**Kick-off: rental SCARA robot arm**

Our customer rents automation to small packers and assemblers. It needs a table-mounted, four-axis SCARA robot arm, 600 a year. Units go out for a few months at a time, untrained users crash them, and they come back for a quick service.

**Work**
- Reach 600 mm, payload 5 kg.
- At full reach it serves 220° around itself. It also works as close in as 250 mm from its main axis.
- Lift stroke at least 180 mm. The tool's mounting face comes down to 120 mm above the table.
- Tool speed 6.5 m/s sideways and 900 mm/s vertically. It presses parts home with 375 N for a moment.
- A gripped part of 0.1 kg m² turns half round in 0.5 s, for up to a third of the time.
- Repeatability ±0.03 mm.

**Fits**
- Table: four M8 threads on 170 × 144 mm, and two 6 mm dowels 146 mm apart, 34 mm behind the pattern's centre.
- Grippers: ISO 9409-1-31.5-4-M5, two 6 mm air tubes and twelve 24 V wires, all available on the arm.
- Supply: the customer's cabinet, with four 200 V servo drives and 24 V.

**Limits**
- One fitter carries it: 25 kg at most. It stands no higher than 1,000 mm above the table.
- Dry indoor halls with cardboard dust, 5 to 40 °C.
- Life 10,000 running hours.
- ISO 10218-1 applies. After a stop the load must not sink, and a person at the arm must be able to free it.

**Hard use**
- Running into the end of travel at full speed may spoil only cheap parts that are changed on site.
- All moving cables are replaced on site as one set, without soldering.
- Joint grease is renewed without opening a joint.

**Cost**
- Works cost 5,000 euros without the cabinet, including tooling written off over three years.

Processes and suppliers are open.

# The design

**What the arm has to withstand**

1. **Load cases.**
   - Pressing with 375 N at 600 mm tilts the shoulder with 375 × 0.6 = 225 N m.
   - The half turn needs 4π / 0.5² = 50 rad/s², so 50 × 0.1 = 5.0 N m at the tool.
   - Payload, quill and collars weigh about 5.6 kg, so the lift holds 55 N at rest.

**Links and lift**

2. **Links of 355 and 245 mm.** Two links of 300 fold closer, but 5 kg then gives the elbow 5 × 0.3² = 0.45 kg m² instead of 0.30. With ±145° at the elbow, the tool comes within 209 mm of the main axis.

3. **The lift is at the wrist.** A lifting column would raise both links, the quill and the payload, about 19 kg or 190 N. The 100 W lift drive gives 125 N continuously.

4. **One shaft lifts and turns.** A hollow 20 mm ball screw spline, 400 long, has two driven nuts. The spline nut turns it and the screw nut lifts it.
   - With a lead of 20 and 36:54 teeth, 1,100 mm/s takes 4,950 rpm. A lead of 10 with the same pulleys would need 8,100 rpm for only 900 mm/s.
   - Rated force is 0.32 × 1.5 × 2π / 0.02 × 0.85 = 128 N, used as 125 N. The peak is 375 N.
   - At that peak the belt pulls 55 N and may pull 81 N.

5. **Two belt stages turn the tool.** 24:68 and 17:74 teeth give 12.3 to 1 and a 9 N m peak. The second stage alone would give 9 / 2.83 = 3.2 N m, short of 5.0. At the peak the belts pull 64 N of 81 and 255 N of 299.

6. **Both wrist motors have brakes.** The lift's brake holds 0.32 × 1.5 × 2π / 0.02 = 151 N against 55 N. With only that one, the load would wind the quill down its own screw. A button at the arm's rear releases both; the load then sinks unless a hand holds it.

**Shoulder and elbow without play**

7. **Strain wave reducers.** A planetary gearbox with 3 arc minutes of play moves the tool 0.5 mm at full reach.
   - Shoulder: size 25, 80 to 1, with a 400 W motor. 1.27 × 80 × 0.7 = 71 N m, held to the reducer's 63; peak 137 N m; 420°/s.
   - Elbow: size 20, 50 to 1, with a 200 W motor. 0.64 × 50 × 0.7 = 22 N m; peak 56 N m; 720°/s.
   - Together they give 7.33 × 0.6 + 12.57 × 0.245 = 7.5 m/s. With 100 to 1 at the elbow it would be 5.9 m/s.

8. **One crossed roller bearing per joint.** At the shoulder (50 × 80 × 13), 225 N m counts as 2 × 225 / 0.0643 = 7.0 kN against a rating of 20.9 kN; the 375 N along the axis add little. Steel hubs join reducer, bearing and link. Their cup screws carry 260 and 148 N m by friction, above both peaks.

9. **Grease passes through.** Shoulder and elbow each have an inlet plug and an outlet plug. A hole in the link faces the outlet at the zero position. The screw spline has no plug. Fresh grease goes on the quill's bare tracks twice: under the arm with the quill lowered, and above the screw nut with the cover off and the quill raised. Each time the 200 mm stroke draws it through the nearer nut, which is 63 mm long at most.

**Cables that a renter's fitter can change**

10. **The harness goes over the arm.** It is 23.4 mm thick, and the hub of the shoulder's wave generator is only 25 mm outside, so it can't pass through. Larger hollow reducers would cost more and tie the cables into the joints. A conduit therefore runs from a riser behind the shoulder to a swivel on the elbow axis. The harness parts in the base at five in-line connectors, three board plugs, two air unions and one earth screw. In the arm, the user socket sits in the port post from inside, with its nut outside, and comes off on its lead. Put in from outside, it would hold the lead captive: the connector at the lead's other end is 20 mm wide, and the post's hole 16.5 mm.

**Stops that give way first**

11. **Renewable stops.** A steel dog with a urethane sleeve hangs under each link. It stops the shoulder at 125.5° and the elbow at 146°.
    - The link would meet the riser at about 130°, so two posts on the base back up the sleeve from 127.5°.
    - A full-speed crash at the shoulder brings an estimated 75 J, if the elbow's drive gives way. Sleeve and bending post take about 100 J.
    - Rubber buffers end the lift 3 mm past its stroke.

**Light structure at 600 a year**

12. **Sand-cast A356 for base, link and arm frame.** The link's walls and skins are about 1 dm³. In iron they add some 4.5 kg and take the robot past 25 kg. Milled from solid, the link starts as a 16 kg block. Die-casting tools are hard to write off over 1,800 robots.

13. **A moulded cover.** The ABS cover has 3 mm walls and is open to the rear, so it lifts off the wired arm. A blue band hides its six screws. These are the only two plastic moulds.

**Making**
- Base, link, arm frame: sand cast round one core each, milled, drilled in jigs, painted.
- Top plate, nut bracket, port post: milled 6061. The top plate's two shoulder seats are bored in one set-up.
- Housings, motor flange, riser, bearing cartridge, spacer: turned 6061.
- Hubs, end caps, dogs, collars, countershaft: turned C45. The countershaft's seats are ground.
- Post sleeves: turned stainless steel.
- Nut pulleys: turned from toothed 6061 stock, anodised.
- Motor plates, countershaft plate, bearing retainer: laser-cut S235, tapped or countersunk.
- Panels and brackets: laser-cut DC01, bent where needed. Small covers and conduit plate: laser-cut 5052.
- Cover and band: injection moulded.
- Buffers: cut from NBR sheet.
- Battery board and brake board: FR4, etched and assembled.
- Bought: motors, reducers, bearings, screw spline, belts, the other pulleys, seals, connectors, conduit and fittings.

**Assembly**
1. Screw the top plate to the base.
2. Build bearing, hub and reducer into the link. Set it on the top plate and screw it from inside the base. Push the motor in from below.
3. On the bench, build the elbow joint under the arm frame, then its motor, the spline nut and the tool-turning drive.
4. Lower the quill with its screw nut and bracket onto two dowels. Fit the lift motor and collars.
5. Fit port post and saddle. Set the arm on the link and screw it through the hatch underneath.
6. Fit dogs, riser and conduit plate with the finished harness. Screw its user socket into the port post, plug in and tie.
7. Close the base. Fit cover, band and posts.

**Check against the brief**
- Reach: met, 600 mm. Payload: the lift carries 5 kg with 55 of its 125 N; how far the lowered quill bends when it swings fast is to be tested.
- Sweep: met, 250°. Inner radius: met, 209 mm.
- Stroke: met, 200 mm. Lowest tool face: met, 106 mm above the table.
- Speeds: met by calculation, 7.5 m/s and 1,100 mm/s.
- Pressing: not shown. 3 × 128 = 384 N against 375 N rests on an assumed efficiency of 0.85; the force is to be measured, and a larger screw pulley fitted if it falls short. The arm's deflection is to be tested.
- Half turn: met, 5.0 of 9 N m. At a third of the time the mean load is 5.0 × √(1/3) = 2.9 of 3.5 N m.
- Repeatability: to be tested.
- Mass: about 21 kg, to be weighed with its cables.
- Height: the tower is 891 mm. The conduit's crown rises as the shoulder turns and is to be measured.
- Table: met, 9 mm holes on 170 × 144 mm, dowel holes 146 mm apart and 34 mm behind centre. Gripper: met, four M5 on 31.5 mm, two 6 mm unions, 12 pins. Cabinet: met, motors, brakes and earth take 20 of 26 power pins.
- Dust: shaft seals and O-rings guard the joints; to be tested. The quill's greased tracks lie bare and need a wiper or bellows, which the model lacks.
- 5 to 40 °C: not shown; the motors' heat under the closed cover is to be worked out.
- Life: to be tested. The countershaft's bearings are estimated at 24,000 h; reducers and harness are the open points. The reducers' life must be worked out from the buyer's mean load and speed.
- Holding the load: met at rest, 151 N against 55 N; the drop while the brakes close is to be tested. Freeing it: missed in a mains failure, since the button works only while the cabinet's 24 V is on. ISO 10218-1: to be assessed.
- Crash: to be tested. The energy at the elbow's stop and the shock on both reducers must be calculated first. The tool's rotation has no end stop, so the controller must keep it within ±360°.
- Cable set: met, it parts without soldering in the base and comes off the arm with its user socket. Grease: met, through plugs at shoulder and elbow, and on the quill's bare tracks with both nuts closed.
- Cost: not costed; the sum against 5,000 euros is needed before release. Sand castings, laser-cut plates, solid-shaft reducers and only two moulds serve it.

**Trade-offs**
- At full speed the dogs' sleeves are crushed and the base's post bends. All are renewed after a crash.
- Shoulder and elbow have no brakes and can be pushed when off.
- The release button needs the cabinet's 24 V, so it doesn't work in a mains failure. This stays open until the arm has its battery.
- The tower has about 175 mm more room than the quill needs.

**Freeing the tool without mains**
- Release button: a rechargeable 24 V battery in the arm must feed it when the cabinet can't. Its size is to be worked out from the two brakes' current and the time they are held open, and then its charging and its place in the arm; it adds cost and a check at each return.

The model that follows doesn't have the battery yet, and this holds up its release.

design.py (build123d, millimetres) builds the pieces and their assembly, and ends with product, the parts list, where each made piece names the folder of its shop programs. Its other words: bodies: what moves as one, the first standing still; joins: how the copies of a body hold; joints: a tree, each at 0 in the pose drawn; stops: copies that meet at the end of a range; couples: gears, screws, belts and cables; cables: drawn only; order: each copy with the way it comes from, and how far; show: about six seconds of the product at work; stands: false if it is held, hung or bolted down; mounted: what a wall, door or bench holds; carries: the load of its use; yearly: how many are made in a year; spec: the ratings, loads, sizes and flows of such a product; drives: what moves each axis; tools: tool points with their payload; unit: two parts of one bought reducer or screw. Part 1 of 4:

FILE: design.py
"""Four-axis SCARA robot, 600 mm reach, 5 kg: strain wave joints, and a belt-driven ball screw spline under a closed tower."""
import math
from functools import cache
from types import SimpleNamespace as Sizes

from build123d import *


UP = (Align.CENTER, Align.CENTER, Align.MIN)
DOWN = (Align.CENTER, Align.CENTER, Align.MAX)
FLIP = Rot(180, 0, 0)

# ---------------------------------------------------------------- axes
LINK_1, LINK_2 = 355, 245  # J1 to J2, J2 to the quill
ELBOW_ANGLE = -2
J1_RANGE, J2_RANGE, J4_RANGE, STROKE = 125, 145, 360, 200

# ---------------------------------------------------------------- fits and screws
FIT, PRESS = 0.03, 0.02  # clearance of a pilot in its H7 bore; what a pin's hole is reamed under size
TRUE_FIT = 0.01  # clearance of the pilots that centre a reducer, in their H6 bores
SLIP, CLOCKING = 0.02, 0.05  # what a dowel's hole is reamed over size, where it locates and where it only clocks
LEAD_IN, EDGE_BREAK = 0.5, 0.3
# The screws of joints, motors, pulleys and collars are class 12.9, set with threadlocker; the reducers' faces inside the O-rings get flange sealant
PITCH = {3: 0.5, 4: 0.7, 5: 0.8, 6: 1, 8: 1.25}
CLEAR = {3: 3.4, 4: 4.5, 5: 5.5, 6: 6.6, 8: 9}
CAP_HEAD = {3: (5.5, 2.5), 4: (7, 3), 5: (8.5, 4), 6: (10, 5), 8: (13, 6)}  # ISO 4762: head, key
BUTTON_HEAD = {3: (5.7, 1.65, 2), 4: (7.6, 2.2, 2.5)}  # ISO 7380: head, height, key
SUNK_HEAD = {3: (6.72, 2), 4: (8.96, 2.5)}  # ISO 10642: head, key
THIN_HEAD = (8, 0.9, 2)  # extra-low M4 head: head, height, key
COUNTERBORE = {3: 6.5, 4: 8, 5: 9.5, 8: 14}
CLINCH = {3: (4.2, 6.3, 1.5), 4: (5.4, 7.9, 2)}  # self-clinching nut: hole, body, height
STANDOFF_D, STANDOFF_L, COVER_STANDOFF = 4.2, 8, (7.1, 4)
WASHER_T, LOCK_WASHER = 0.8, (4.3, 8, 0.5)
PIN_D, PIN_L, PIN_IN = 4, 16, 8  # dowels of the hubs, the J2 housing and the nut bracket
MASTER_D, MASTER_DEPTH = 6, 8  # holes for the pin that sets an axis to zero
THREAD_DEPTH = {3: 10, 4: 11}  # blind threads
PLUG_THREAD = 8  # of the M5 grease plugs
SHEET, PLATE, CARRIER_T, BOARD_T, BOARD_CORNER = 1.5, 4, 5, 1.6, 2
BEND_R, CAST_R = 1.5, 3

# ---------------------------------------------------------------- base
BASE_X = -35  # middle of the base, behind J1
FOOT_L, FOOT_W, FOOT_H, BASE_CORNER = 216, 160, 26, 16
BODY_L, BODY_W, BASE_DRAFT = 184, 128, 1  # at the foot
SKIRT_W, SKIRT_H, SKIRT_BLEND, FOOT_EDGE = 4, 12, 2.5, 2  # blends of body and foot
BASE_TOP, TOP_PLATE_T, TOP_PLATE_EDGE = 200, 12, 1
BASE_H = BASE_TOP - TOP_PLATE_T
BASE_WALL, REAR_WALL, LEDGE_T = 6, 9, 9
BASE_MOUTH = (154, 86, 18)  # opening under the top plate: length, width, corner
FLANGE_ROOM = 90  # milled round the J1 motor's flange
MOUNT_D, MOUNT_HOLES = 9, [(BASE_X + x, y) for x in (-85, 85) for y in (-72, 72)]  # four M8 to the table
MOUNT_SEAT_Z, MOUNT_MOUTH, MOUNT_SINK = FOOT_H - 1.5, 15, 118  # their spot faces, and size and angle of the countersink that breaks both edges
LOCATING_D, LOCATING_DEPTH, LOCATING_HOLES = 6, 12, [(-69, -73), (-69, 73)]  # 6 F7 in the sole, for two ISO 2338 dowels in the table
LOCATING_PIN_Z, LOCATING_PIN_L = 16, 24  # stands above the near one
TOP_SCREWS, TOP_SCREW_SINK = [(x, y) for x, half in ((-88, 49), (41, 47)) for y in (-half, half)], 5.5
DOWEL_D, DOWEL_L, DOWEL_IN, DOWELS = 5, 12, 6, [(BASE_X, -51), (BASE_X + 20, 51)]
BOTTOM = (198, 122, 12, 5)  # recess for the bottom cover: length, width, corner, depth
BOTTOM_SCREWS = [(BASE_X + x, y) for x in (-92.5, 92.5) for y in (-32, 32)]
PANEL_X, PANEL_Z, PANEL_W, PANEL_H, PANEL_R = -123, 108, 88, 140, 6  # cored seat of the rear panel
WINDOW_W, WINDOW_H, WINDOW_R = 66, 120, 7
PANEL_SCREWS = [(y, z) for y in (-38, 38) for z in (-60, 50)]  # places on the panel: across, up
POWER_AT, SIGNAL_AT, USER_AT, AIR_AT, PANEL_EARTH_AT = (0, -33), (-14, 36), (0, 5), [(-21, 5), (21, 5)], (22, 31)
EARTH_SCREWS, EARTH_THREAD = [(-84, y) for y in (24, -24, -36)], 7.5  # in the top plate's milled, bare underside: the incoming earth, the arm's and the panel's
CELL_X, CELL_Z = -70, 52  # holder of the encoders' cell, in the far wall
J1_GREASE_X, J1_GREASE_Z, J1_GREASE_D = 9.7, 195, 3  # grease way from the top plate's far edge, between two screws and above the motor flange's pilot
BATTERY_BOARD, BATTERY_BOARD_X = (84, 48), -66
BATTERY_BOARD_HOLES = [(x, y) for x in (-37.5, 37.5) for y in (-19.5, 19.5)]
CELL_PLUG, SIGNAL_PLUG, ENCODER_PLUGS = (8, 16), (0, 4), [(x, -11) for x in (27, 9, -9, -27)]
TIE_Y, TIE_W, TIE_DROP, TIE_FOOT, TIE_Z = 14.5, 28, 30, 16.5, 168  # harness bracket in the base
TIE_SCREWS, TIE_SLOTS, TIE_SLOT = [(-9, 26), (9, 26)], 9, (8, 3)
POWER_LEAD, BRAKE_LEAD, USER_LEAD, ENCODER_LEAD, SIGNAL_LEAD, THIN_LEAD = 6, 4, 5, 4.5, 7, 3
HARNESS_D, HARNESS_SLEEVE_L = 23.4, 9  # the leads side by side, and the slit rubber sleeve under each of their two ties

# ---------------------------------------------------------------- stops and conduit
# A spigoted dog under each link is its stop: J1's meets the base's side at 125.5 degrees, J2's the first link's at 146. Its urethane sleeve can give 5 mm.
# At J1 the sunk post joins in after 2 mm and bends, 5 mm at about 14 kN. The two take some 100 J short of the riser; a crash at full speed brings 75 J, since J2's drive gives way.
# Sleeve and post are renewed after a crash.
J1_DOG, J2_DOG = Sizes(x=96, foot=8, buffer=18, screw=40), Sizes(x=129, foot=3, buffer=12, screw=30)
DOG_FOOT, DOG_CORE, DOG_LIP, DOG_LIP_L, DOG_SINK = 30, 18, 20, 2, 7
DOG_BUFFER, DOG_BUFFER_BORE = 34, 17.5  # stretched over the core
DOG_SPIGOT, DOG_SPIGOT_L, DOG_SEAT_DEPTH = 20, 5, 5.3
J1_DOG_BOSS = (32, 19, 10)  # inside the link: diameter, height, and its rib from wall to wall
J2_DOG_BOSS, J2_DOG_Z, J2_DOG_PAD = 34, 332, (36, 7)  # under the arm; the pad lies across its floor: length, height
POST_D, POST_SLEEVE_H, POST_SINK, POST_THREAD = 13, 19, 22, 14  # a sleeve stands so high and is sunk so deep
BASE_POSTS = [(-107, -38.5), (-107, 38.5)]
BASE_POST_BOSS = (-96, 28, 8)  # fills each rear corner of the base under a post: its front, its inner side, its corner
LINK_POST_X = 195  # the arm meets it at 161 degrees, before the tool collar meets the link
RISER_X, RISER_D, RISER_BORE, RISER_FLANGE, RISER_FLANGE_T, RISER_PCD = -96, 36, 28, 56, 5, 46
RISER_H, RISER_PILOT = 133, (32, 3)
RISER_THREAD, RISER_THREAD_L = 32, 10  # M32 x 1.5, for the conduit fitting
CONDUIT_D, HARNESS_BORE = 34.5, 26
FITTING_NUT, FITTING_CONE_H, FITTING_NUT_H, FITTING_SLEEVE, FITTING_H = 58, 10, 20, 40, 70
SWIVEL_FLANGE, SWIVEL_FLANGE_T, SWIVEL_THREAD = 50, 5, 32
ELBOW_LEAN, ELBOW_KNEE, ELBOW_NECK, ELBOW_SLEEVE, ELBOW_L = 30, 19, 37, 43, 48
ELBOW_SHOULDER, ELBOW_GROOVES, ELBOW_GROOVE = 7, (14, 20), (1.5, 0.6)  # along the sleeve; a groove's width and depth
ELBOW_SWEEP = 18  # the bore bends from so far below the knee to so far beyond it: R67, and ten diameters for the innermost lead

# ---------------------------------------------------------------- joints J1 and J2
# A joint's own frame: z = 0 is the circular spline's face on the cup's side, and the motor stands on +z.
PLAIN_BEARING = Sizes(bore=50, od=80, b=13, pitch=64.3, roller=4.9)  # crossed roller bearings: J1's is clamped, J2's is bolted
BOLTED_BEARING = Sizes(bore=35, od=95, b=15, pitch=66, roller=6)
J1 = Sizes(size=25, ratio=80, od=85, w=10, pcd=75, screw=4, pd=63.5, cup=21.8, boss=40, bore=20, boss_pcd=30, boss_t=5.3, hub=25, hub_top=24, shaft=14, key=5, key_l=20, keyway=2.3, motor_z=28,
           bearing=PLAIN_BEARING, bearing_z=-31, flange_t=8, out_screw=5, out_pcd=42, out_z=-27.5, cup_screw=6, cup_thread=8.5, rim_gap=0.1, cap_d=18, cap_screw=5, master_z=-19, outlet=(-120, -19), grams=(210, 84, 126))
J2 = Sizes(size=20, ratio=50, od=70, w=7.5, pcd=62, screw=3, pd=50.8, cup=21.3, boss=32, bore=16, boss_pcd=24, boss_t=4.3, hub=21, hub_top=18.5, shaft=11, key=4, key_l=16, keyway=1.8, motor_z=22.5,
           bearing=BOLTED_BEARING, bearing_z=-33.5, flange_t=11, out_screw=4, out_pcd=45, out_z=-28.5, cup_screw=5, cup_thread=9, rim_gap=0, cap_d=15, cap_screw=4, master_z=-15.5, outlet=(45, -21), grams=(140, 56, 90))
OUTLET_ACCESS = 10  # each housing has a plugged outlet for the old grease (angle, z); so large a hole in the link's far side faces it at the axis's zero
SPLINE_SCREWS, SPLINE_SCREW_SEAT, SPLINE_SCREW_SINK, SPLINE_PILOT, END_CAP_T = 12, 7.5, 4.5, 2, 3
J1_RELIEF, J2_RELIEF, RELIEF_DEPTH = 66, 54, 2  # in the seats of the circular splines: running room for each flexspline's open end
CLOCKING_HOLE = (7.2, 4.5)  # takes the head of one of the two screws that hold J1's circular spline to its housing
CUP_SCREWS, CUP_SCREW_L, CUP_RUNOUT = 8, 12, 1.6  # by friction they carry 260 N m at J1 and 148 N m at J2; pitches drilled past their threads
OUT_SCREWS = 8  # by friction they carry 260 N m at J1 and 175 N m at J2
CROSS_OUTER_PCD, CROSS_OUTER_N, CROSS_SINK = 83, 8, 4.4
RETAINER_BORE, RETAINER_T, RETAINER_PCD, RETAINER_N, RETAINER_GAP = 70, 5, 88, 12, 0.2  # clamps the outer ring of J1's bearing
HOUSING_D, HOUSING_LIP, J1_HOUSING_BORE = 98, 2, 66
HUB_D, HUB_PILOT_L, HUB_PIN_X, HUB_END_GAP = 60, 3, 11, 0.3
SEAL_ENTRY = (2, 3.5)  # the 30 degree lead-in of DIN 3760 on the end of the land that enters the seal: deep, long
LIP_SEAL_OD, LIP_SEAL_W, LIP_SEAL_GAP = 70, 7, 1  # runs on the hub, so far from the bearing
ORING_CORD, ORING_SEAT, ORING_GROOVE = 1.5, 1.15, 2
ADAPTER_D, ADAPTER_T, ADAPTER_PILOT, ADAPTER_PILOT_L = 84, 8, 64, 5.5  # flange of the J1 motor; the wave generator passes through its seat
PILOT_ORING, PILOT_ORING_Z, PILOT_ENTRY, MOTOR_ORING = 61, 11, 0.8, 54  # its two O-rings shut the grease chamber's floor: round the pilot, behind a 30 degree lead-in, and on the motor's face
J1_Z = BASE_TOP - SPLINE_PILOT + J1.w

# ---------------------------------------------------------------- first link
LINK_W, LINK_BOTTOM, LINK_TOP, LINK_EDGE = 110, 209, 328, 3
LINK_WALL, LINK_SKIN, WEB_Z, WEB_T, BULKHEAD_X, BULKHEAD_T = 6, 5, 260, 8, 56, 6
LINK_PAD_D, WELL_D = 58, 101  # seats of the two bearings, and the wells in which they lie
J1_WELL_Z, J1_WELL_W = 258.5, 20  # room for the retainer, round the seat
HATCH_X, HATCH_D, HATCH_SEAT, HATCH_DEPTH, HATCH_PCD, HATCH_RIM = (158, LINK_1), 62, 82, 3.5, 72, 10  # covered holes underneath
POST_BOSS = (26, POST_SINK + POST_THREAD, 6)  # under the post: diameter, height, and its rib from wall to wall

# ---------------------------------------------------------------- second arm; x runs from J2 to the quill
ARM_R, ARM_BOTTOM, RIM_Z, ARM_EDGE = 44, 338, 438, 4
NECK_D, NECK_BOTTOM, NECK_TOP, NECK_SLOPE = 96, 326, 353, 4
ARM_WALL, FLOOR_Z, FRAME_THREAD_L = 4, 344, 9.5
J2_Z = NECK_BOTTOM + SPLINE_PILOT - J2.w
J2_MOTOR_SEAT = (62, 62, 10.5)  # length, width, corner
GREASE_ANGLE, GREASE_Z = -77, 337.5
BELT_HATCH, BELT_HATCH_X = (35, 60, 10), 68.5  # in the floor, under the J4 motor's tension screws and both spans of its belt
BELT_COVER, BELT_COVER_X, BELT_COVER_THREAD = (43, 76, 5), 70.5, 7
BELT_COVER_HOLES = [(x, y) for x in (-16, 16) for y in (-33.5, 33.5)]
BAND_Z, BAND_H, BAND_T, BAND_PLAY = 424, 28, 1.7, 0.15
BAND_GAP, BAND_SCREW_ANGLE = 18, 31  # it is open at the rear, where its ends are screwed down
REBATE_W, REBATE_H, BEAD_GAP = 0.6, 2.6, 12  # takes the band's bead, which has a gap under each cover screw
DECK_Z, COVER_WALL, COVER_DRAFT, COVER_EDGE = 540, 3, 0.8, 4
HUMP, HUMP_END = [(94, DECK_Z, 16), (152, 596, 66), (236, 590, 84)], (297, 466)  # corners of the side outline: x, z, radius
SCALLOP_OUTLINE, SCALLOP_SWEEP = [(92, 610), (94, 474), (181, 474), (185, 565), (209, 610)], 40  # corners of its floor: x, z; the radius on which its front end bends forward
SCALLOP_Z, SILL_SLOPE, SCALLOP_DEPTH, SCALLOP_CORNER = 484, 39, 7, 12
SCALLOP_BLEND = 3  # in the inside corners of its sill and rim; their outsides have one wall more
TOWER_Z, TOWER_FRONT, TOWER_LEAN, TOWER_DRAFT, TOWER_HALF, TOWER_EDGE, TOWER_CORNER = 891, 286.5, 1.5, 1.05, 26, 11, 7.5
TOWER_ROWS = [(470, 132), (520, 141), (570, 155), (620, 174), (670, 183), (720, 185), (770, 186.5), (820, 190), (870, 196)]  # z, x of its back
LID_HALF, LID_FRONT, LID_CORNER, LID_T, LID_PLAY = 30, 82, 5, 4, 0.5  # the conduit plate, flush in a window of the cover
LID_BACK, WINDOW_DRAFT = 41.5, 0.6  # the window runs out down the cover's rear
LID_SCREWS = [(x, y) for x in (22, 75) for y in (-24, 24)]
PORT_BACK, PORT_FACE, PORT_TOP = -26, -31, 535.7  # the post that closes the cover's rear and carries the user's ports
PORT_RECESS, PORT_RECESS_Z = (46, 72, 6), 488  # with room for a socket wrench round the user socket's nut
ARM_USER_AT, ARM_AIR_AT, BUTTON_AT = (0, 467), [(-11.5, 495), (11.5, 495)], (13, 513)  # y, z
TONGUE_X, TONGUE_W, TONGUE_Z, TONGUE_CORNER, TONGUE_SCREWS = -33, 28, 425, 6, [(-7.5, 430.5), (7.5, 430.5)]

# ---------------------------------------------------------------- J3 and J4
QUILL_D, QUILL_BORE, QUILL_L, QUILL_END, LEAD = 20, 14, 400, 270, 20
QUILL_TURN, QUILL_FLAT, QUILL_FLAT_L = 115, 9, 16  # the flat on its lower end, and where that points
TRACK_R, TRACK_BALL, TRACK_ANGLES = 10.3, 1.3, (65, 115, 245, 295)
NUT_D, NUT_RING, NUT_FLANGE, NUT_FLANGE_T, NUT_PCD, NUT_PULLEY_PCD = 43.5, 56, 72, 5, 64, 34
SPLINE_SEAT, SPLINE_NUT_Z, SPLINE_NUT_L = 360, 392, 63  # seat of the flange, the pulley's face, length
SCREW_NUT_Z, SCREW_NUT_L = 439, 48
BRACKET_T, BRACKET_HALF, BRACKET_BACK, BRACKET_SCREWS = 14, 40.7, -51, [(x, y) for x in (-45, -26) for y in (-32, 32)]
BRACKET_PINS = [(-35.5, -32), (-35.5, 32)]
BRACKET_NOTCH = (14, 52, 11)  # in its back, over the middle of both spans of the J3 belt: depth, width, corner
GAUGE_X = LINK_2 - 33  # a gauge pinned under the nose lies against the quill's flat and the collar: the zero of J4 and J3
COVER_SCREW_X, COVER_SCREW_Z, COVER_THREAD = -13, 446, 8  # the front pair, from the quill; all six lie under the band
# The collar's lower face is a tool flange to ISO 9409-1-31.5-4-M5; its bore, where the quill ends, is the flange's 20 centring recess
TOOL_COLLAR = Sizes(d=40, h=14, edge=1.5, screw=3, screw_l=10, screw_x=15.5, screw_z=10, seat=4, thread=7.5)
TOOL_LOCK = Sizes(d=5, length=12, dog=3.5, dog_l=2.5, hole=3.6, z=9.5)  # two ISO 4028 screws whose dogs enter the quill's cross hole: they set the collar's depth and shear at 15 kN
TOOL_COLLAR_Z, SLIT, TOOL_PCD, TOOL_THREAD, TOOL_PIN = 266, 1.5, 31.5, (5, 6), (5, 5)  # threads and pin hole: size, depth
TOP_COLLAR_D, TOP_COLLAR_H, OVERTRAVEL = 27, 8, 3
BUFFER_D, BUFFER_T = 34, 6  # on each nut's end; an overrun at full speed, 7.4 J, presses the lower one with 7 kN
CIRCLIP = Sizes(t=1.2, groove=19, groove_w=1.3, back=2.6, lug=4, gap=3.6, hole=2)  # DIN 471, behind the top collar
LOW_BUFFER_Z = SPLINE_NUT_Z - SPLINE_NUT_L - BUFFER_T
RISE = LOW_BUFFER_Z - OVERTRAVEL - TOOL_COLLAR_Z - TOOL_COLLAR.h  # the working stroke above where the quill stands
TOP_COLLAR_Z = SCREW_NUT_Z + SCREW_NUT_L + STROKE - RISE + OVERTRAVEL + BUFFER_T
# Tooth forms: the belt's back and land from its pitch line and half a tooth (along, deep); the pulley's groove: depth, root and tip radius; grams a tooth and mm
HTD3 = Sizes(name="HTD 3M", pitch=3, back=0.8, land=0.38, tooth=[(0.35, 1.15), (0.65, 0.94), (0.88, 0.55), (1.1, 0)], depth=1.28, root=0.9, tip=0.3, grams=0.0066)
GT3 = Sizes(name="3GT", pitch=3, back=0.89, land=0.38, tooth=[(0.33, 1.07), (0.62, 0.87), (0.85, 0.5), (1.1, 0)], depth=1.2, root=0.88, tip=0.25, grams=0.0075)
GROOVE_FLANK = 6
J3_BELT = Sizes(form=HTD3, n1=36, n2=54, teeth=96, w=9)  # pulls 55 N at the drive's peak, and may pull 81
SHORT_BELT = Sizes(form=HTD3, n1=24, n2=68, teeth=85, w=9)  # 64 N of 81; set to 35 N a span, it loads the motor's shaft with 65 N, 9.4 from the flange
LONG_BELT = Sizes(form=GT3, n1=17, n2=74, teeth=132, w=15)  # 255 N of 299
PULLEY_HUB_D, PULLEY_HUB_L, PULLEY_RIM, PULLEY_PLAY = 18, 7.5, 1.2, 1.3
J3_PULLEY_GAP, J4_PULLEY_GAP = 5, 3  # from a motor's flange to its pulley
SPLINE_PULLEY, SCREW_PULLEY = Sizes(belt=LONG_BELT, top=28.5, face=19), Sizes(belt=J3_BELT, top=16, face=14)
NUT_PULLEY_HUB, NUT_PULLEY_PILOT, NUT_PULLEY_BORE, NUT_PULLEY_GRIP, NUT_PULLEY_ENTRY = 47, 2, 22, 9, 1
SHAFT_D, SHAFT_FLAT = 8, 3.5  # the motors' shafts and the countershaft's ends
COUNTER_COLLAR, COUNTER_FLAT_L = (16, 8), 9
COUNTER_SEAT, COUNTER_END = 12.006, 7.98  # the countershaft in its bearings and in its pulleys
BALL = Sizes(bore=12, od=32, b=10, inner=18.4, outer=27)  # 6201; 18 apart, the upper one bears 535 N and lasts 24000 h at full speed
CARTRIDGE_D, CARTRIDGE_FLANGE, CARTRIDGE_FLANGE_T, CARTRIDGE_PCD, CARTRIDGE_LIP = 38, 52, 5, 45, 1.5
BOSS_Z, BOSS_D, BOSS_Y, PLATE_HALF, PLATE_CORNER, SLOT_TRAVEL = 369, 11, 32, 37.5, 3, 5
MOTOR_PLATE_L, MOTOR_PLATE_X = 42, 12
J4_PLATE = Sizes(length=40, half=31, corner=9, screw_x=7, screw_y=26)  # hangs under the countershaft plate's fork
CARRIER_X, CARRIER_SCREWS_X, CARRIER_FORK, LEVER_D, LEVER_X = (49, 152.5), (86.5, 144.5), (87, 41), 6, 130  # the fork's end and width
SHELF_X, SHELF_Y, SHELF_T = (153, 226), 27, 10
PAD_X, PAD_Y, PAD_H = (14, 84), 38.3, 16
SADDLE_X, SADDLE_L, SADDLE_EDGE, SADDLE_CORNER, SADDLE_FOOT, SADDLE_TOP = 48.5, 67, 11, 7, 421, DECK_Z - LID_T
SADDLE_SCREW_Z, SADDLE_SCREWS_X, SADDLE_WINDOW, SADDLE_WINDOW_Z = 429.5, (26, 71), (28, 30, 6), 496
LEAD_TIE_R, LEAD_TIE_Y, LEAD_TIE_Z, LEAD_TIE_SLOTS = 5.5, 31, 460, 6  # ties a motor's two leads to each leg
GRIP_Z, GRIP_H, GRIP_END, GRIP_SCREWS_Z = 487, 28, 33, (-7, 7)  # the bracket between the legs holds the harness 50 under the swivel
ARM_EARTH_AT = (70, 518)
BRAKE_BOARD, BRAKE_BOARD_X = (38, 44), SADDLE_X
BRAKE_BOARD_HOLES = [(x, y) for x in (-14.5, 14.5) for y in (-17.5, 17.5)]
BRAKE_PLUGS = {"supply": (-13, 0), "J3": (13, 0), "J4": (13, 9), "button": (13, -9)}

# ---------------------------------------------------------------- servo motors
MOTOR_PILOT_L, ENCODER_L, BRAKE_L, SOCKET = 2.5, 23, 30, (9, 12, 12)
MOTOR_400 = Sizes(side=60, corner=77, flange=8, stator=76, pilot=50, pcd=70, screw=4, shaft=J1.shaft, shaft_l=30, joint=J1, outlet=SOCKET)
MOTOR_200 = Sizes(side=60, corner=77, flange=8, stator=57, pilot=50, pcd=70, screw=4, shaft=J2.shaft, shaft_l=30, joint=J2, outlet=(7, 10, 10))  # with a flying power lead
MOTOR_100 = Sizes(side=40, corner=53, flange=5, stator=68, pilot=30, pcd=46, screw=3, shaft=SHAFT_D, shaft_l=25, joint=None, outlet=SOCKET)

# ---------------------------------------------------------------- panel parts
INLET = Sizes(flange=50.8, flange_t=3.2, holes=39.7, hole=3.73, mate=44.4, front=22, mouth=37, barrel=39.7, insert=34, pin=1.6, pins=((26, 14), (15.5, 9), (5.8, 3)))  # MIL-DTL-5015, shell 28
M23 = Sizes(thread=20, flange=27, mate=23, front=16, tail=15, nut=24, insert=15)
M12 = Sizes(thread=16, flange=20, mate=14, front=5, tail=15, nut=19, insert=10)
AIR_THREAD, AIR_NUT, AIR_TUBE, AIR_IN, AIR_OUT = 12, 15, 6, 18, 10
BUTTON_D, BUTTON_DEPTH = 12, 23
HOLDER = Sizes(thread=20, thread_l=14, flange=26, front=8, tube=18, tail=52, bore=15, cap=22, cap_thread=17)
CELL_D, CELL_L, CELL_END = 14.5, 50.5, 0.5  # AA
INLINE = Sizes(pitch=3, high=8, socket=17, nose=7, mated=24)  # two-row latching connectors of the harness; each passes the riser's bore
INLINE_X, INLINE_WAYS = -74, {"Motor": 4, "Brake": 6, "User": 12}
INLINE_AT = {"J2": (-20, 70), "J3": (20, 84), "J4": (-20, 84), "brake": (20, 70), "user": (-14, 100)}  # y, z: on short tails behind the rear panel, with which they come out of the base


def pitch_r(form, teeth):
    return teeth * form.pitch / (2 * math.pi)


def centres(belt):
    """Distance of the axes at which the belt is taut."""
    r1, r2, c = pitch_r(belt.form, belt.n1), pitch_r(belt.form, belt.n2), 100
    for _ in range(30):
        a = math.asin((r2 - r1) / c)
        c = (belt.teeth * belt.form.pitch - r1 * (math.pi - 2 * a) - r2 * (math.pi + 2 * a)) / (2 * math.cos(a))
    return round(c, 2)


def pulley_length(belt):
    """Of a flanged pulley with its hub."""
    return PULLEY_HUB_L + 2 * PULLEY_RIM + belt.w + PULLEY_PLAY


J3_X = LINK_2 - centres(J3_BELT)
COUNTER_X = LINK_2 - centres(LONG_BELT)
J4_X = COUNTER_X - centres(SHORT_BELT)
CARRIER_TOP, J3_PLATE_TOP = BOSS_Z + CARRIER_T, RIM_Z + PLATE
COUNTER_BEARINGS = (0, BALL.b + COUNTER_COLLAR[1])  # these heights are from the carrier's top
CARTRIDGE_H = COUNTER_BEARINGS[1] + BALL.b + CARTRIDGE_LIP
COUNTER_SHOULDERS = (-CARRIER_T - J4_PULLEY_GAP - PULLEY_RIM, CARTRIDGE_H - 1)
COUNTER_LOW, COUNTER_TOP = COUNTER_SHOULDERS[0] - SHORT_BELT.w - PULLEY_PLAY, COUNTER_SHOULDERS[1] + pulley_length(LONG_BELT)
CARRIER_HOLES = [(x, y) for x in CARRIER_SCREWS_X for y in (-BOSS_Y, BOSS_Y)]
J3_HOLES = [(J3_X + x, y) for x in (-MOTOR_PLATE_X, MOTOR_PLATE_X) for y in (-BOSS_Y, BOSS_Y)]
J4_HOLES = [(J4_X + x, y) for x in (-J4_PLATE.screw_x, J4_PLATE.screw_x) for y in (-J4_PLATE.screw_y, J4_PLATE.screw_y)]
BELT_COVER_SCREWS = [(BELT_COVER_X + x, y) for x, y in BELT_COVER_HOLES]
TIE_THREADS = [(RISER_X + y, -x) for x, y in TIE_SCREWS]
BRACKET_HOLES, BRACKET_PIN_HOLES = [[(LINK_2 + x, y) for x, y in places] for places in (BRACKET_SCREWS, BRACKET_PINS)]
J1_PAD_Z = J1_Z - J1.bearing_z + J1.bearing.b  # the link's seats on the two bearings
J2_PAD_Z = J2_Z + J2.bearing_z - J2.bearing.b
J2_SCREW_Z = WEB_Z - 1
LEDGE_Z = BASE_H - LEDGE_T


def ring(pcd, count, start=0, at=(0, 0)):
    """Places on a bolt circle."""
    return [(at[0] + pcd / 2 * math.cos(a), at[1] + pcd / 2 * math.sin(a)) for a in (math.radians(start + 360 * k / count) for k in range(count))]


def on(places, z):
    return [(x, y, z) for x, y in places]


CROSS_OUTER_HOLES = ring(CROSS_OUTER_PCD, CROSS_OUTER_N, 22.5)
J2_PIN_AT = (-CROSS_OUTER_PCD / 2, 0)  # clocks the J2 housing, and with it its mastering hole, to the arm
RETAINER_HOLES = ring(RETAINER_PCD, RETAINER_N, 15)
J1_HOLDING_HOLES = ring(J1.pcd, 2)
J1_THROUGH_HOLES = [at for k, at in enumerate(ring(J1.pcd, SPLINE_SCREWS)) if k % (SPLINE_SCREWS // 2)]
ADAPTER_HOLES = ring(J1.pcd, 4, 15)
RISER_HOLES = ring(RISER_PCD, 4, 45)
HATCH_HOLES = ring(HATCH_PCD, 4, 45)
NUT_HOLES = ring(NUT_PCD, 6, 30)
NUT_PULLEY_HOLES = ring(NUT_PULLEY_PCD, 4, 45)
CARTRIDGE_HOLES = ring(CARTRIDGE_PCD, 4)
TOOL_HOLES, TOOL_PIN_AT = ring(TOOL_PCD, 4, 45), (-TOOL_PCD / 2, 0)
INLET_HOLES = ring(INLET.holes * math.sqrt(2), 4, 45)
INLET_SCREWS = [(POWER_AT[0] + x, POWER_AT[1] + y) for x, y in INLET_HOLES]
SADDLE_TOP_HOLES = [(CLINCH[3][0], [(x - SADDLE_X, y) for x, y in LID_SCREWS if y > 0]), (STANDOFF_D, [(x, y) for x, y in BRAKE_BOARD_HOLES if y > 0])]
SADDLE_LEG_ROWS = [(CLINCH[4][0], SADDLE_SCREW_Z), (COVER_STANDOFF[0], COVER_SCREW_Z), *[(CLEAR[4], GRIP_Z + dz) for dz in GRIP_SCREWS_Z]]
SADDLE_LEG_HOLES = [*[(d, [(x - SADDLE_X, z) for x in SADDLE_SCREWS_X]) for d, z in SADDLE_LEG_ROWS], (4, [(ARM_EARTH_AT[0] - SADDLE_X, ARM_EARTH_AT[1])])]
SADDLE_SLOTS = [(0, LEAD_TIE_Z + dz) for dz in (-LEAD_TIE_SLOTS, LEAD_TIE_SLOTS)]
OUTER_LAY, INNER_LAY = ring(HARNESS_D - POWER_LEAD, 8), ring(5.6, 3, 180)  # the leads side by side in the harness


def out_holes(j):
    return ring(j.out_pcd, OUT_SCREWS)


def cup_holes(j):
    """Between the output screws."""
    return ring(j.boss_pcd, CUP_SCREWS, 180 / OUT_SCREWS)


def motor_holes(motor):
    return ring(motor.pcd, 4, 45)


# ================================================================ sketches and tools that several pieces share
def half_section(*corners):
    """Half section of a round piece from (radius, z) corners; a third number chamfers that corner."""
    with BuildSketch(Plane.XZ) as section:
        with BuildLine():
            Polyline(*[c[:2] for c in corners], close=True)
        make_face()
        for r, z, size in (c for c in corners if len(c) == 3):
            chamfer(section.vertices().sort_by_distance((r, z, 0))[0], size)
    return section.sketch


def octagon(length, width, corner, z, x=BASE_X):
    with BuildSketch(Plane.XY.offset(z)) as outline:
        with Locations((x, 0)):
            Rectangle(length, width)
        chamfer(outline.vertices(), corner)
    return outline.sketch


def body_outline(z, inset=0):
    """The base's body at the height z."""
    inset += (z - FOOT_H) * math.tan(math.radians(BASE_DRAFT))
    return octagon(BODY_L - 2 * inset, BODY_W - 2 * inset, BASE_CORNER - inset * (2 - math.sqrt(2)), z)


def oblong(length, radius, z):
    """Outline of a link: round about both its axes."""
    with BuildSketch(Plane.XY.offset(z)) as outline:
        with Locations((length / 2, 0)):
            SlotCenterToCenter(length, 2 * radius)
    return outline.sketch


def blind(d, depth, runout=4):
    """A blind hole from z = 0 downward: the thread, then so many pitches of the tap drill, and its point."""
    core, end = d - PITCH[d], depth + runout * PITCH[d]
    with BuildPart() as hole:
        revolve(half_section((0, 0), (d / 2, 0), (d / 2, -depth), (core / 2, -depth), (core / 2, -end), (0, -end - core / 2 * math.tan(math.radians(20)))), Axis.Z)
    return hole.part


def hexagon(across_flats, z):
    with BuildSketch(Plane.XY.offset(z)) as outline:
        RegularPolygon(across_flats / 2, 6, major_radius=False)
    return outline.sketch


def ridges(core):
    """The sharp outside edges of a core, which make a casting's inside corners."""
    found = []
    for edge in core.edges():
        faces = [f for f in core.faces() if any(edge.is_same(e) for e in f.edges())]
        a, b = (f.normal_at(edge @ 0.5) for f in (faces[0], faces[-1]))
        if a.dot(b) < 0.5 and not core.solid().is_inside(edge @ 0.5 + (a - b) * 0.2):
            found.append(edge)
    return found


def facing(places, z, turn=FLIP):
    return [Pos(x, y, z) * turn for x, y in places]


def flank(x, z, side, y=ARM_R):
    """A place on a side, the arm's unless y is given, with z pointing outward."""
    return Pos(x, side * y, z) * Rot(-90 * side, 0, 0)


def radial(angle, z, r):
    """A place on a round face, with z pointing outward."""
    return Rot(0, 0, angle) * Pos(r, 0, z) * Rot(0, 90, 0)


def body_half(z):
    """Half the width of the base's body."""
    return BODY_W / 2 - (z - FOOT_H) * math.tan(math.radians(BASE_DRAFT))


# ================================================================ base
PANEL = Plane((PANEL_X, 0, PANEL_Z), x_dir=(0, -1, 0), z_dir=(-1, 0, 0))  # seen from behind
CELL_AT = flank(CELL_X, CELL_Z, 1, body_half(CELL_Z)) * Rot(BASE_DRAFT, 0, 0)
J1_GREASE = flank(J1_GREASE_X, J1_GREASE_Z, 1, body_half(BASE_H))
J1_GREASE_L = body_half(BASE_H) - ADAPTER_PILOT / 2 + 4
POST_SEAT_Z = BASE_TOP - POST_SINK


@cache
def base_body(stock=0, lean=0):
    """The outside; the pattern has stock on foot and top, and the sides of its foot lean."""
    with BuildPart() as body:
        loft([octagon(FOOT_L + 2 * lean, FOOT_W + 2 * lean, BASE_CORNER + 0.6 * lean, -stock), octagon(FOOT_L, FOOT_W, BASE_CORNER, FOOT_H)], ruled=True)
        fillet(body.edges().group_by(Axis.Z)[-1], FOOT_EDGE)
        loft([body_outline(FOOT_H, -SKIRT_W), body_outline(FOOT_H + SKIRT_H), body_outline(BASE_H + stock)], ruled=True)
        fillet(body.faces().filter_by(Plane.XY).sort_by(Axis.Z)[1].inner_wires()[0].edges(), SKIRT_BLEND)
    return body.part


def room_outline(z, inset=0):
    """The base's inside at the height z; its rear wall is thicker, for the panel's screws."""
    with BuildSketch(Plane.XY.offset(z)) as outline:
        wall = BASE_WALL + inset + (z - FOOT_H) * math.tan(math.radians(BASE_DRAFT))
        rear, front, half, corner = PANEL_X + REAR_WALL - 1 + inset, BASE_X + BODY_L / 2 - wall, BODY_W / 2 - wall, BASE_CORNER - 3.5
        side = [(rear, half - 9), (rear + 9, half), (front - corner, half), (front, half - corner)]
        Polygon(*[(x, -y) for x, y in side], *side[::-1], align=None)
        fillet(outline.vertices(), 6)
    return outline.sketch


@cache
def base_room(beyond=0):
    """The cored inside, open below and under the top plate."""
    with BuildPart() as room:
        loft([room_outline(-beyond), room_outline(LEDGE_Z - CAST_R), room_outline(LEDGE_Z - 0.3 * CAST_R, 0.3 * CAST_R), room_outline(LEDGE_Z, CAST_R)], ruled=True)
        with BuildSketch(Plane.XY.offset(LEDGE_Z)):
            with Locations((BASE_X + 1, 0)):
                RectangleRounded(*BASE_MOUTH)
        extrude(amount=LEDGE_T + beyond)
        front, inner, corner = BASE_POST_BOSS
        with BuildSketch(Plane.XY.offset(POST_SEAT_Z - POST_THREAD)):
            with Locations(*[(front - BODY_W / 4, side * (inner + BODY_W / 4)) for side in (-1, 1)]):
                RectangleRounded(BODY_W / 2, BODY_W / 2, corner)
        extrude(amount=POST_SINK + POST_THREAD, mode=Mode.SUBTRACT)
    return room.part


def make_base():
    with BuildPart() as base:
        add(base_body())
        add(base_room(), mode=Mode.SUBTRACT)
        with BuildSketch():
            with Locations((BASE_X, 0)):
                RectangleRounded(*BOTTOM[:3])
        extrude(amount=BOTTOM[3], mode=Mode.SUBTRACT)
        with BuildSketch(PANEL):
            RectangleRounded(PANEL_W, PANEL_H, PANEL_R)
        extrude(amount=10, mode=Mode.SUBTRACT)
        with BuildSketch(PANEL):
            RectangleRounded(WINDOW_W, WINDOW_H, WINDOW_R)
        extrude(amount=-REAR_WALL, mode=Mode.SUBTRACT)
        with Locations(PANEL):
            with Locations(*PANEL_SCREWS):
                Hole(4 / 2, REAR_WALL + 2)
        with Locations(CELL_AT):
            Hole(HOLDER.thread / 2 + 0.25, BASE_WALL + 1)
        with Locations((0, 0, BASE_H)):
            Hole(FLANGE_ROOM / 2, LEDGE_T)
        for d, places in ((MOUNT_D, MOUNT_HOLES), (LOCATING_D - PRESS, LOCATING_HOLES[:1])):
            with Locations(*places):
                Cylinder(d / 2, FOOT_H + SKIRT_H, align=UP, mode=Mode.SUBTRACT)
        with Locations(*on(MOUNT_HOLES, MOUNT_SEAT_Z)):
            Cylinder(COUNTERBORE[8] / 2, SKIRT_H, align=UP, mode=Mode.SUBTRACT)
        with Locations(*on(MOUNT_HOLES, FOOT_H)):
            CounterSinkHole(MOUNT_D / 2, MOUNT_MOUTH / 2, FOOT_H, MOUNT_SINK)
        with Locations(*facing(LOCATING_HOLES, 0)):
            CounterSinkHole((LOCATING_D + SLIP) / 2, LOCATING_D / 2 + LEAD_IN, LOCATING_DEPTH, 90)
        with Locations(*on(BASE_POSTS, BASE_H)):
            CounterBoreHole(8 / 2, POST_D / 2 + CLOCKING, BASE_H - POST_SEAT_Z, BASE_H - POST_SEAT_Z + POST_THREAD)
        with Locations(*facing(BOTTOM_SCREWS, BOTTOM[3])):
            add(blind(4, 9), mode=Mode.SUBTRACT)
        with Locations(*on(TOP_SCREWS, BASE_H)):
            Hole(5 / 2, LEDGE_T + 5)
        with Locations(*on(DOWELS, BASE_H)):
            Hole((DOWEL_D - PRESS) / 2, DOWEL_IN)
    return base.part


def make_top_plate():
    """Seat of the J1 motor's flange below and of the J1 reducer above. Its underside is masked from the paint, and is the robot's earth bar."""
    with BuildPart() as plate:
        extrude(body_outline(BASE_H), TOP_PLATE_T)
        chamfer(plate.faces().sort_by(Axis.Z)[-1].edges(), TOP_PLATE_EDGE)
        for x, d, wide, deep in ((0, ADAPTER_PILOT, J1.od, SPLINE_PILOT), (RISER_X, RISER_BORE, RISER_PILOT[0], RISER_PILOT[1] + 0.5)):
            with Locations((x, 0, BASE_TOP)):
                CounterBoreHole(d / 2, wide / 2, deep)
                Cone(wide / 2 - LEAD_IN, wide / 2 + LEAD_IN, 2 * LEAD_IN, align=DOWN, mode=Mode.SUBTRACT)
        with Locations((0, 0, BASE_TOP - SPLINE_PILOT)):
            Hole(J1_RELIEF / 2, RELIEF_DEPTH)
        with Locations(Pos(0, 0, BASE_H) * FLIP):
            CounterSinkHole(ADAPTER_PILOT / 2, ADAPTER_PILOT / 2 + PILOT_ENTRY, 2, 60)
        with Locations(*facing(J1_THROUGH_HOLES, BASE_H)):
            CounterBoreHole(CLEAR[4] / 2, SPLINE_SCREW_SEAT / 2, SPLINE_SCREW_SINK)
        with Locations(*on(J1_HOLDING_HOLES, BASE_TOP - SPLINE_PILOT)):
            Hole(CLOCKING_HOLE[0] / 2, CLOCKING_HOLE[1])
        with Locations(J1_GREASE):
            add(blind(5, PLUG_THREAD), mode=Mode.SUBTRACT)
            Hole(J1_GREASE_D / 2, J1_GREASE_L)
        with Locations(*on(TOP_SCREWS, BASE_TOP)):
            CounterBoreHole(CLEAR[5] / 2, COUNTERBORE[5] / 2, TOP_SCREW_SINK)
        with Locations(*ADAPTER_HOLES, *[(RISER_X + x, y) for x, y in RISER_HOLES]):
            Hole(4 / 2, 2 * BASE_TOP)
        with Locations(*on(BASE_POSTS, BASE_TOP)):
            CounterSinkHole((POST_D + CLOCKING) / 2, POST_D / 2 + LEAD_IN, counter_sink_angle=90)
        with Locations(*facing(TIE_THREADS, BASE_H)):
            add(blind(3, 6), mode=Mode.SUBTRACT)
        with Locations(*facing(EARTH_SCREWS, BASE_H)):
            add(blind(4, EARTH_THREAD), mode=Mode.SUBTRACT)
        with Locations(*on(DOWELS, BASE_H)):
            Cylinder((DOWEL_D + CLOCKING) / 2, DOWEL_L - DOWEL_IN + 1, align=UP, mode=Mode.SUBTRACT)
    return plate.part


def make_bottom_cover():
    with BuildPart() as cover:
        with BuildSketch():
            RectangleRounded(BOTTOM[0] - 1, BOTTOM[1] - 1, BOTTOM[2])
            with Locations(*[(x - BASE_X, y) for x, y in BOTTOM_SCREWS]):
                Circle(CLEAR[4] / 2, mode=Mode.SUBTRACT)
            with Locations(*[(BATTERY_BOARD_X - BASE_X + x, y) for x, y in BATTERY_BOARD_HOLES]):
                Circle(STANDOFF_D / 2, mode=Mode.SUBTRACT)
        extrude(amount=SHEET)
    return cover.part


def make_rear_panel():
    with BuildPart() as panel:
        with BuildSketch():
            RectangleRounded(PANEL_W - 2, PANEL_H - 2, PANEL_R)
            for d, places in ((CLEAR[4], PANEL_SCREWS), (INLET.barrel + 0.5, [POWER_AT]), (CLINCH[3][0], INLET_SCREWS), (M23.thread + 0.3, [SIGNAL_AT]), (M12.thread + 0.3, [USER_AT]), (AIR_THREAD + 0.3, AIR_AT),
                              (4, [PANEL_EARTH_AT])):
                with Locations(*places):
                    Circle(d / 2, mode=Mode.SUBTRACT)
        extrude(amount=SHEET)
    return panel.part


def make_tie_bracket():
    """Hangs under the top plate in front of the riser's bore; the harness is tied to it."""
    with BuildPart() as bracket:
        with BuildSketch(Plane.YZ.offset(-TIE_W / 2)) as section:
            Polygon((TIE_Y, 0), (TIE_Y, -TIE_DROP), (TIE_Y + SHEET, -TIE_DROP), (TIE_Y + SHEET, -SHEET), (TIE_Y + TIE_FOOT, -SHEET), (TIE_Y + TIE_FOOT, 0), align=None)
            fillet(section.vertices().sort_by_distance((TIE_Y + SHEET, -SHEET, 0))[0], BEND_R)
            fillet(section.vertices().sort_by_distance((TIE_Y, 0, 0))[0], BEND_R + SHEET)
        extrude(amount=TIE_W)
        with Locations(*TIE_SCREWS):
            Hole(CLEAR[3] / 2)
        with BuildSketch(Plane.XZ):
            with Locations((-TIE_SLOTS, TIE_Z - BASE_H), (TIE_SLOTS, TIE_Z - BASE_H)):
                SlotOverall(*TIE_SLOT, rotation=90)
        extrude(amount=-TIE_Y - SHEET, mode=Mode.SUBTRACT)
    return bracket.part


def make_board(size, holes):
    with BuildPart() as board:
        with BuildSketch():
            RectangleRounded(*size, BOARD_CORNER)
            with Locations(*holes):
                Circle(3.2 / 2, mode=Mode.SUBTRACT)
        extrude(amount=BOARD_T)
    return board.part


def make_battery_board():
    return make_board(BATTERY_BOARD, BATTERY_BOARD_HOLES)


def make_brake_board():
    return make_board(BRAKE_BOARD, BRAKE_BOARD_HOLES)


def make_riser():
    r, bore, pilot = RISER_D / 2, RISER_BORE / 2, (RISER_PILOT[0] - FIT) / 2
    floor = RISER_H - RISER_THREAD_L - 3
    with BuildPart() as riser:
        revolve(half_section((bore, -RISER_PILOT[1], LEAD_IN), (pilot, -RISER_PILOT[1], LEAD_IN), (pilot, 0), (RISER_FLANGE / 2, 0), (RISER_FLANGE / 2, RISER_FLANGE_T, LEAD_IN), (r, RISER_FLANGE_T),
                             (r, RISER_H, 0.3), (RISER_THREAD / 2, RISER_H), (RISER_THREAD / 2, floor), (RISER_THREAD / 2 - 0.8, floor), (RISER_THREAD / 2 - 0.8, floor - 3), (bore, floor - 6)), Axis.Z)
        with Locations(*RISER_HOLES):
            Hole(CLEAR[4] / 2, RISER_FLANGE_T)
    return riser.part


def make_post_sleeve():
    with BuildPart() as sleeve:
        revolve(half_section((4.25, -POST_SINK), (POST_D / 2, -POST_SINK, LEAD_IN), (POST_D / 2, POST_SLEEVE_H, 0.3), (4.25, POST_SLEEVE_H)), Axis.Z)
    return sleeve.part


def dog_length(size):
    return size.foot + size.buffer + DOG_LIP_L


def make_dog(size):
    """Its spigot takes the shear and its foot the tilt; one M8 draws it in. The sleeve is pushed on over the lip."""
    foot, core, lip, spigot, hole, sink = DOG_FOOT / 2, DOG_CORE / 2, DOG_LIP / 2, (DOG_SPIGOT - FIT) / 2, 8.5 / 2, COUNTERBORE[8] / 2
    end = dog_length(size)
    with BuildPart() as dog:
        revolve(half_section((hole, -DOG_SPIGOT_L), (spigot, -DOG_SPIGOT_L, LEAD_IN), (spigot, 0), (foot, 0, 0.3), (foot, size.foot, 0.3), (core, size.foot), (core, end - DOG_LIP_L), (lip, end - DOG_LIP_L),
                             (lip, end, lip - core), (sink, end), (sink, end - DOG_SINK), (hole, end - DOG_SINK)), Axis.Z)
    return dog.part


def make_stop_dog():
    return make_dog(J1_DOG)


def make_j2_dog():
    return make_dog(J2_DOG)


# ================================================================ J1 and J2
def housing_section(j, low, *middle):
    """An O-ring lies in an open rebate round the circular spline. At J1 the rim stays clear of the plate, so that the spline is clamped."""
    top, r, seat = j.w - SPLINE_PILOT, HOUSING_D / 2, j.bearing_z
    return half_section((r, top - j.rim_gap, LEAD_IN), (j.od / 2 + 2, top - j.rim_gap), (j.od / 2 + 2, top - ORING_SEAT), (j.od / 2, top - ORING_SEAT, 0.3), *middle, (LIP_SEAL_OD / 2, seat, LEAD_IN),
                        (j.bearing.od / 2, seat), (j.bearing.od / 2, low, 0.3), (r, low, LEAD_IN))


J1_HOUSING_END = J1.bearing_z - J1.bearing.b + RETAINER_GAP
J1_MASTER, J2_MASTER = flank(0, J1.master_z, -1, HOUSING_D / 2), flank(0, J2.master_z, 1, HOUSING_D / 2)
J1_OUTLET, J2_OUTLET = radial(*J1.outlet, HOUSING_D / 2), radial(*J2.outlet, HOUSING_D / 2)

OUTLET_L = (HOUSING_D - J1_HOUSING_BORE) / 2 + 2


def make_j1_housing():
    shoulder = J1.bearing_z + LIP_SEAL_GAP + LIP_SEAL_W
    with BuildPart() as housing:
        revolve(housing_section(J1, J1_HOUSING_END, (J1.od / 2, 0), (J1_HOUSING_BORE / 2, 0), (J1_HOUSING_BORE / 2, shoulder), (LIP_SEAL_OD / 2, shoulder)), Axis.Z)
        with Locations(*ring(J1.pcd, SPLINE_SCREWS)):
            add(blind(4, THREAD_DEPTH[4]), mode=Mode.SUBTRACT)
        with Locations(*facing(RETAINER_HOLES, J1_HOUSING_END)):
            add(blind(3, THREAD_DEPTH[3]), mode=Mode.SUBTRACT)
        with Locations(J1_MASTER):
            Hole(MASTER_D / 2, MASTER_DEPTH)
        with Locations(J1_OUTLET):
            CounterBoreHole((5 - PITCH[5]) / 2, 5 / 2, PLUG_THREAD, OUTLET_L)
    return housing.part


def make_j1_retainer():
    with BuildPart() as retainer:
        Cylinder(HOUSING_D / 2, RETAINER_T, align=UP)
        Hole(RETAINER_BORE / 2)
        with Locations(*on(RETAINER_HOLES, RETAINER_T)):
            CounterSinkHole(CLEAR[3] / 2, SUNK_HEAD[3][0] / 2, counter_sink_angle=90)
    return retainer.part


def make_j2_housing():
    """One bore takes the circular spline and the lip seal."""
    with BuildPart() as housing:
        revolve(housing_section(J2, J2.bearing_z - HOUSING_LIP), Axis.Z)
        with Locations(*CROSS_OUTER_HOLES):
            Hole(CLEAR[4] / 2)
        with Locations(J2_MASTER):
            Hole(MASTER_D / 2, MASTER_DEPTH)
        with Locations(J2_OUTLET):
            CounterBoreHole((5 - PITCH[5]) / 2, 5 / 2, PLUG_THREAD, OUTLET_L)
        with Locations((*J2_PIN_AT, J2.w - SPLINE_PILOT)):
            Hole((PIN_D - PRESS) / 2, PIN_IN)
    return housing.part


def flange_blank():
    pilot, bore, top = (ADAPTER_PILOT - TRUE_FIT) / 2, MOTOR_400.pilot / 2, ADAPTER_T + ADAPTER_PILOT_L
    with BuildPart() as blank:
        revolve(half_section((bore, 0, LEAD_IN), (ADAPTER_D / 2, 0, LEAD_IN), (ADAPTER_D / 2, ADAPTER_T, LEAD_IN), (pilot, ADAPTER_T), (pilot, top, LEAD_IN), (bore, top)), Axis.Z)
    return blank.part


def make_motor_flange():
    """Takes a servo with a 60 flange and a 50 pilot, whose face lies on z = 0."""
    with BuildPart() as flange:
        add(flange_blank())
        with BuildSketch(Plane.XZ):
            with Locations((ADAPTER_PILOT / 2, PILOT_ORING_Z)):
                Rectangle(2 * ORING_SEAT, ORING_GROOVE)
            with Locations(((MOTOR_ORING + ORING_CORD) / 2, 0)):
                Rectangle(ORING_GROOVE, 2 * ORING_SEAT)
        revolve(axis=Axis.Z, mode=Mode.SUBTRACT)
        for d, places in ((CLEAR[4], ADAPTER_HOLES), (4, motor_holes(MOTOR_400))):
            with Locations(*places):
                Hole(d / 2)
    return flange.part


def hub_end(j):
    return j.bearing_z - j.bearing.b - HUB_PILOT_L


def hub_blank(j):
    """A pilot in the flexspline's boss, the land of the lip seal, and a spigot that passes through the bearing into the link. J1's land enters its seal spigot first, J2's pilot first."""
    top, seat, pilot, spigot = -j.cup, j.bearing_z, (j.bore - TRUE_FIT) / 2, (j.bearing.bore - TRUE_FIT) / 2
    r, back, (deep, long) = HUB_D / 2, seat + j.flange_t, SEAL_ENTRY
    land = [(r, back, LEAD_IN), (r, seat + long), (r - deep, seat)] if j is J1 else [(r - deep, back), (r, back - long), (r, seat, LEAD_IN)]
    with BuildPart() as blank:
        revolve(half_section((0, top + HUB_PILOT_L), (pilot, top + HUB_PILOT_L, LEAD_IN), (pilot, top), (j.boss / 2, top, 0.3), (j.boss / 2, back), *land, (spigot, seat), (spigot, hub_end(j), LEAD_IN),
                             (0, hub_end(j))), Axis.Z)
    return blank.part


def out_counterbore(j):
    return CAP_HEAD[j.out_screw][0] + 0.5


def make_hub(j):
    with BuildPart() as hub:
        add(hub_blank(j))
        with Locations(*on(out_holes(j), -j.cup)):
            CounterBoreHole(CLEAR[j.out_screw] / 2, out_counterbore(j) / 2, -j.cup - j.out_z, -hub_end(j))
        with Locations(*on(cup_holes(j), -j.cup)):
            add(blind(j.cup_screw, j.cup_thread, CUP_RUNOUT), mode=Mode.SUBTRACT)
        with Locations(Pos(HUB_PIN_X, 0, hub_end(j)) * FLIP):
            Hole((PIN_D - PRESS) / 2, PIN_IN)
    return hub.part


def make_j1_hub():
    return make_hub(J1)


def make_j2_hub():
    return make_hub(J2)


def cap_depth(j):
    return MOTOR_400.shaft_l - j.motor_z + 0.5


def make_end_cap(j):
    """Slips over the motor shaft's end and draws the wave generator against the shaft's shoulder."""
    depth, bore, hole = cap_depth(j), j.shaft / 2 + 0.1, CLEAR[j.cap_screw] / 2
    with BuildPart() as cap:
        revolve(half_section((bore, 0), (j.cap_d / 2, 0, 0.3), (j.cap_d / 2, -depth - END_CAP_T, LEAD_IN), (hole, -depth - END_CAP_T), (hole, -depth), (bore, -depth)), Axis.Z)
    return cap.part


def make_j1_end_cap():
    return make_end_cap(J1)


def make_j2_end_cap():
    return make_end_cap(J2)


# ================================================================ first link
@cache
def link_body():
    with BuildPart() as body:
        extrude(oblong(LINK_1, LINK_W / 2, LINK_BOTTOM), LINK_TOP - LINK_BOTTOM)
        fillet(body.edges().filter_by(Plane.XY), LINK_EDGE)
    return body.part


@cache
def link_room(beyond=0):
    """The cored inside: a web across each end carries the bearing's seat and ends on a bulkhead with two windows."""
    r, low, high = LINK_W / 2 - LINK_WALL, LINK_BOTTOM + LINK_SKIN, LINK_TOP - LINK_SKIN
    with BuildPart() as room:
        extrude(oblong(LINK_1, r, low), high - low)
        for x, way in ((0, 1), (LINK_1, -1)):
            with Locations((x - way * 5, 0, WEB_Z)):
                Box(2 * BULKHEAD_X + 10, LINK_W, WEB_T, align=UP, mode=Mode.SUBTRACT)
            with BuildSketch(Plane.YZ.offset(x + way * BULKHEAD_X)):
                with Locations((0, WEB_Z)):
                    Rectangle(LINK_W, 2 * (LINK_TOP - LINK_BOTTOM))
                for z0, z1 in ((low, WEB_Z), (WEB_Z + WEB_T, high)):
                    with Locations((0, (z0 + z1) / 2)):
                        RectangleRounded(2 * r - 24, z1 - z0 - 14, 12, mode=Mode.SUBTRACT)
            extrude(amount=way * BULKHEAD_T, mode=Mode.SUBTRACT)
        with Locations((0, 0, J1_PAD_Z)):
            Cylinder(LINK_PAD_D / 2, WEB_Z - J1_PAD_Z, align=UP, mode=Mode.SUBTRACT)
        with Locations((LINK_1, 0, WEB_Z)):
            Cylinder(LINK_PAD_D / 2, J2_PAD_Z - WEB_Z, align=UP, mode=Mode.SUBTRACT)
        for at, align, (d, height, rib) in (((LINK_POST_X, 0, LINK_TOP), DOWN, POST_BOSS), ((J1_DOG.x, 0, LINK_BOTTOM), UP, J1_DOG_BOSS)):
            with Locations(at):
                Cylinder(d / 2, height, align=align, mode=Mode.SUBTRACT)
                Box(rib, LINK_W, height, align=align, mode=Mode.SUBTRACT)
        fillet(ridges(room.part), CAST_R)
        with Locations((LINK_1, 0, J2_SCREW_Z)):
            Cylinder(LINK_PAD_D / 2, WEB_Z - J2_SCREW_Z, align=UP, mode=Mode.SUBTRACT)
        with Locations(*[(x, 0, LINK_BOTTOM) for x in HATCH_X]):
            Cylinder(HATCH_SEAT / 2 + 3, HATCH_RIM, align=UP, mode=Mode.SUBTRACT)
        with Locations(*[(x, 0, LINK_BOTTOM - beyond) for x in HATCH_X]):
            Cylinder(HATCH_D / 2, HATCH_RIM + beyond, align=UP)
        with Locations((0, 0, LINK_BOTTOM - beyond), (LINK_1, 0, high - CAST_R)):
            Cylinder(r - 1, LINK_SKIN + CAST_R + beyond, align=UP)
    return room.part


LINK_SEATS = [(Pos(0, 0, J1_PAD_Z) * FLIP, J1), (Pos(LINK_1, 0, J2_PAD_Z), J2)]
LINK_MASTERS = [flank(0, J1_Z - J1.master_z, 1, LINK_W / 2), flank(LINK_1, J2_Z + J2.master_z, 1, LINK_W / 2)]
LINK_OUTLETS = [radial(-J1.outlet[0], J1_Z - J1.outlet[1], LINK_W / 2), Pos(LINK_1, 0, J2_Z) * radial(*J2.outlet, LINK_W / 2)]
SOCKET_DEPTH = HUB_PILOT_L + HUB_END_GAP  # for a hub's spigot
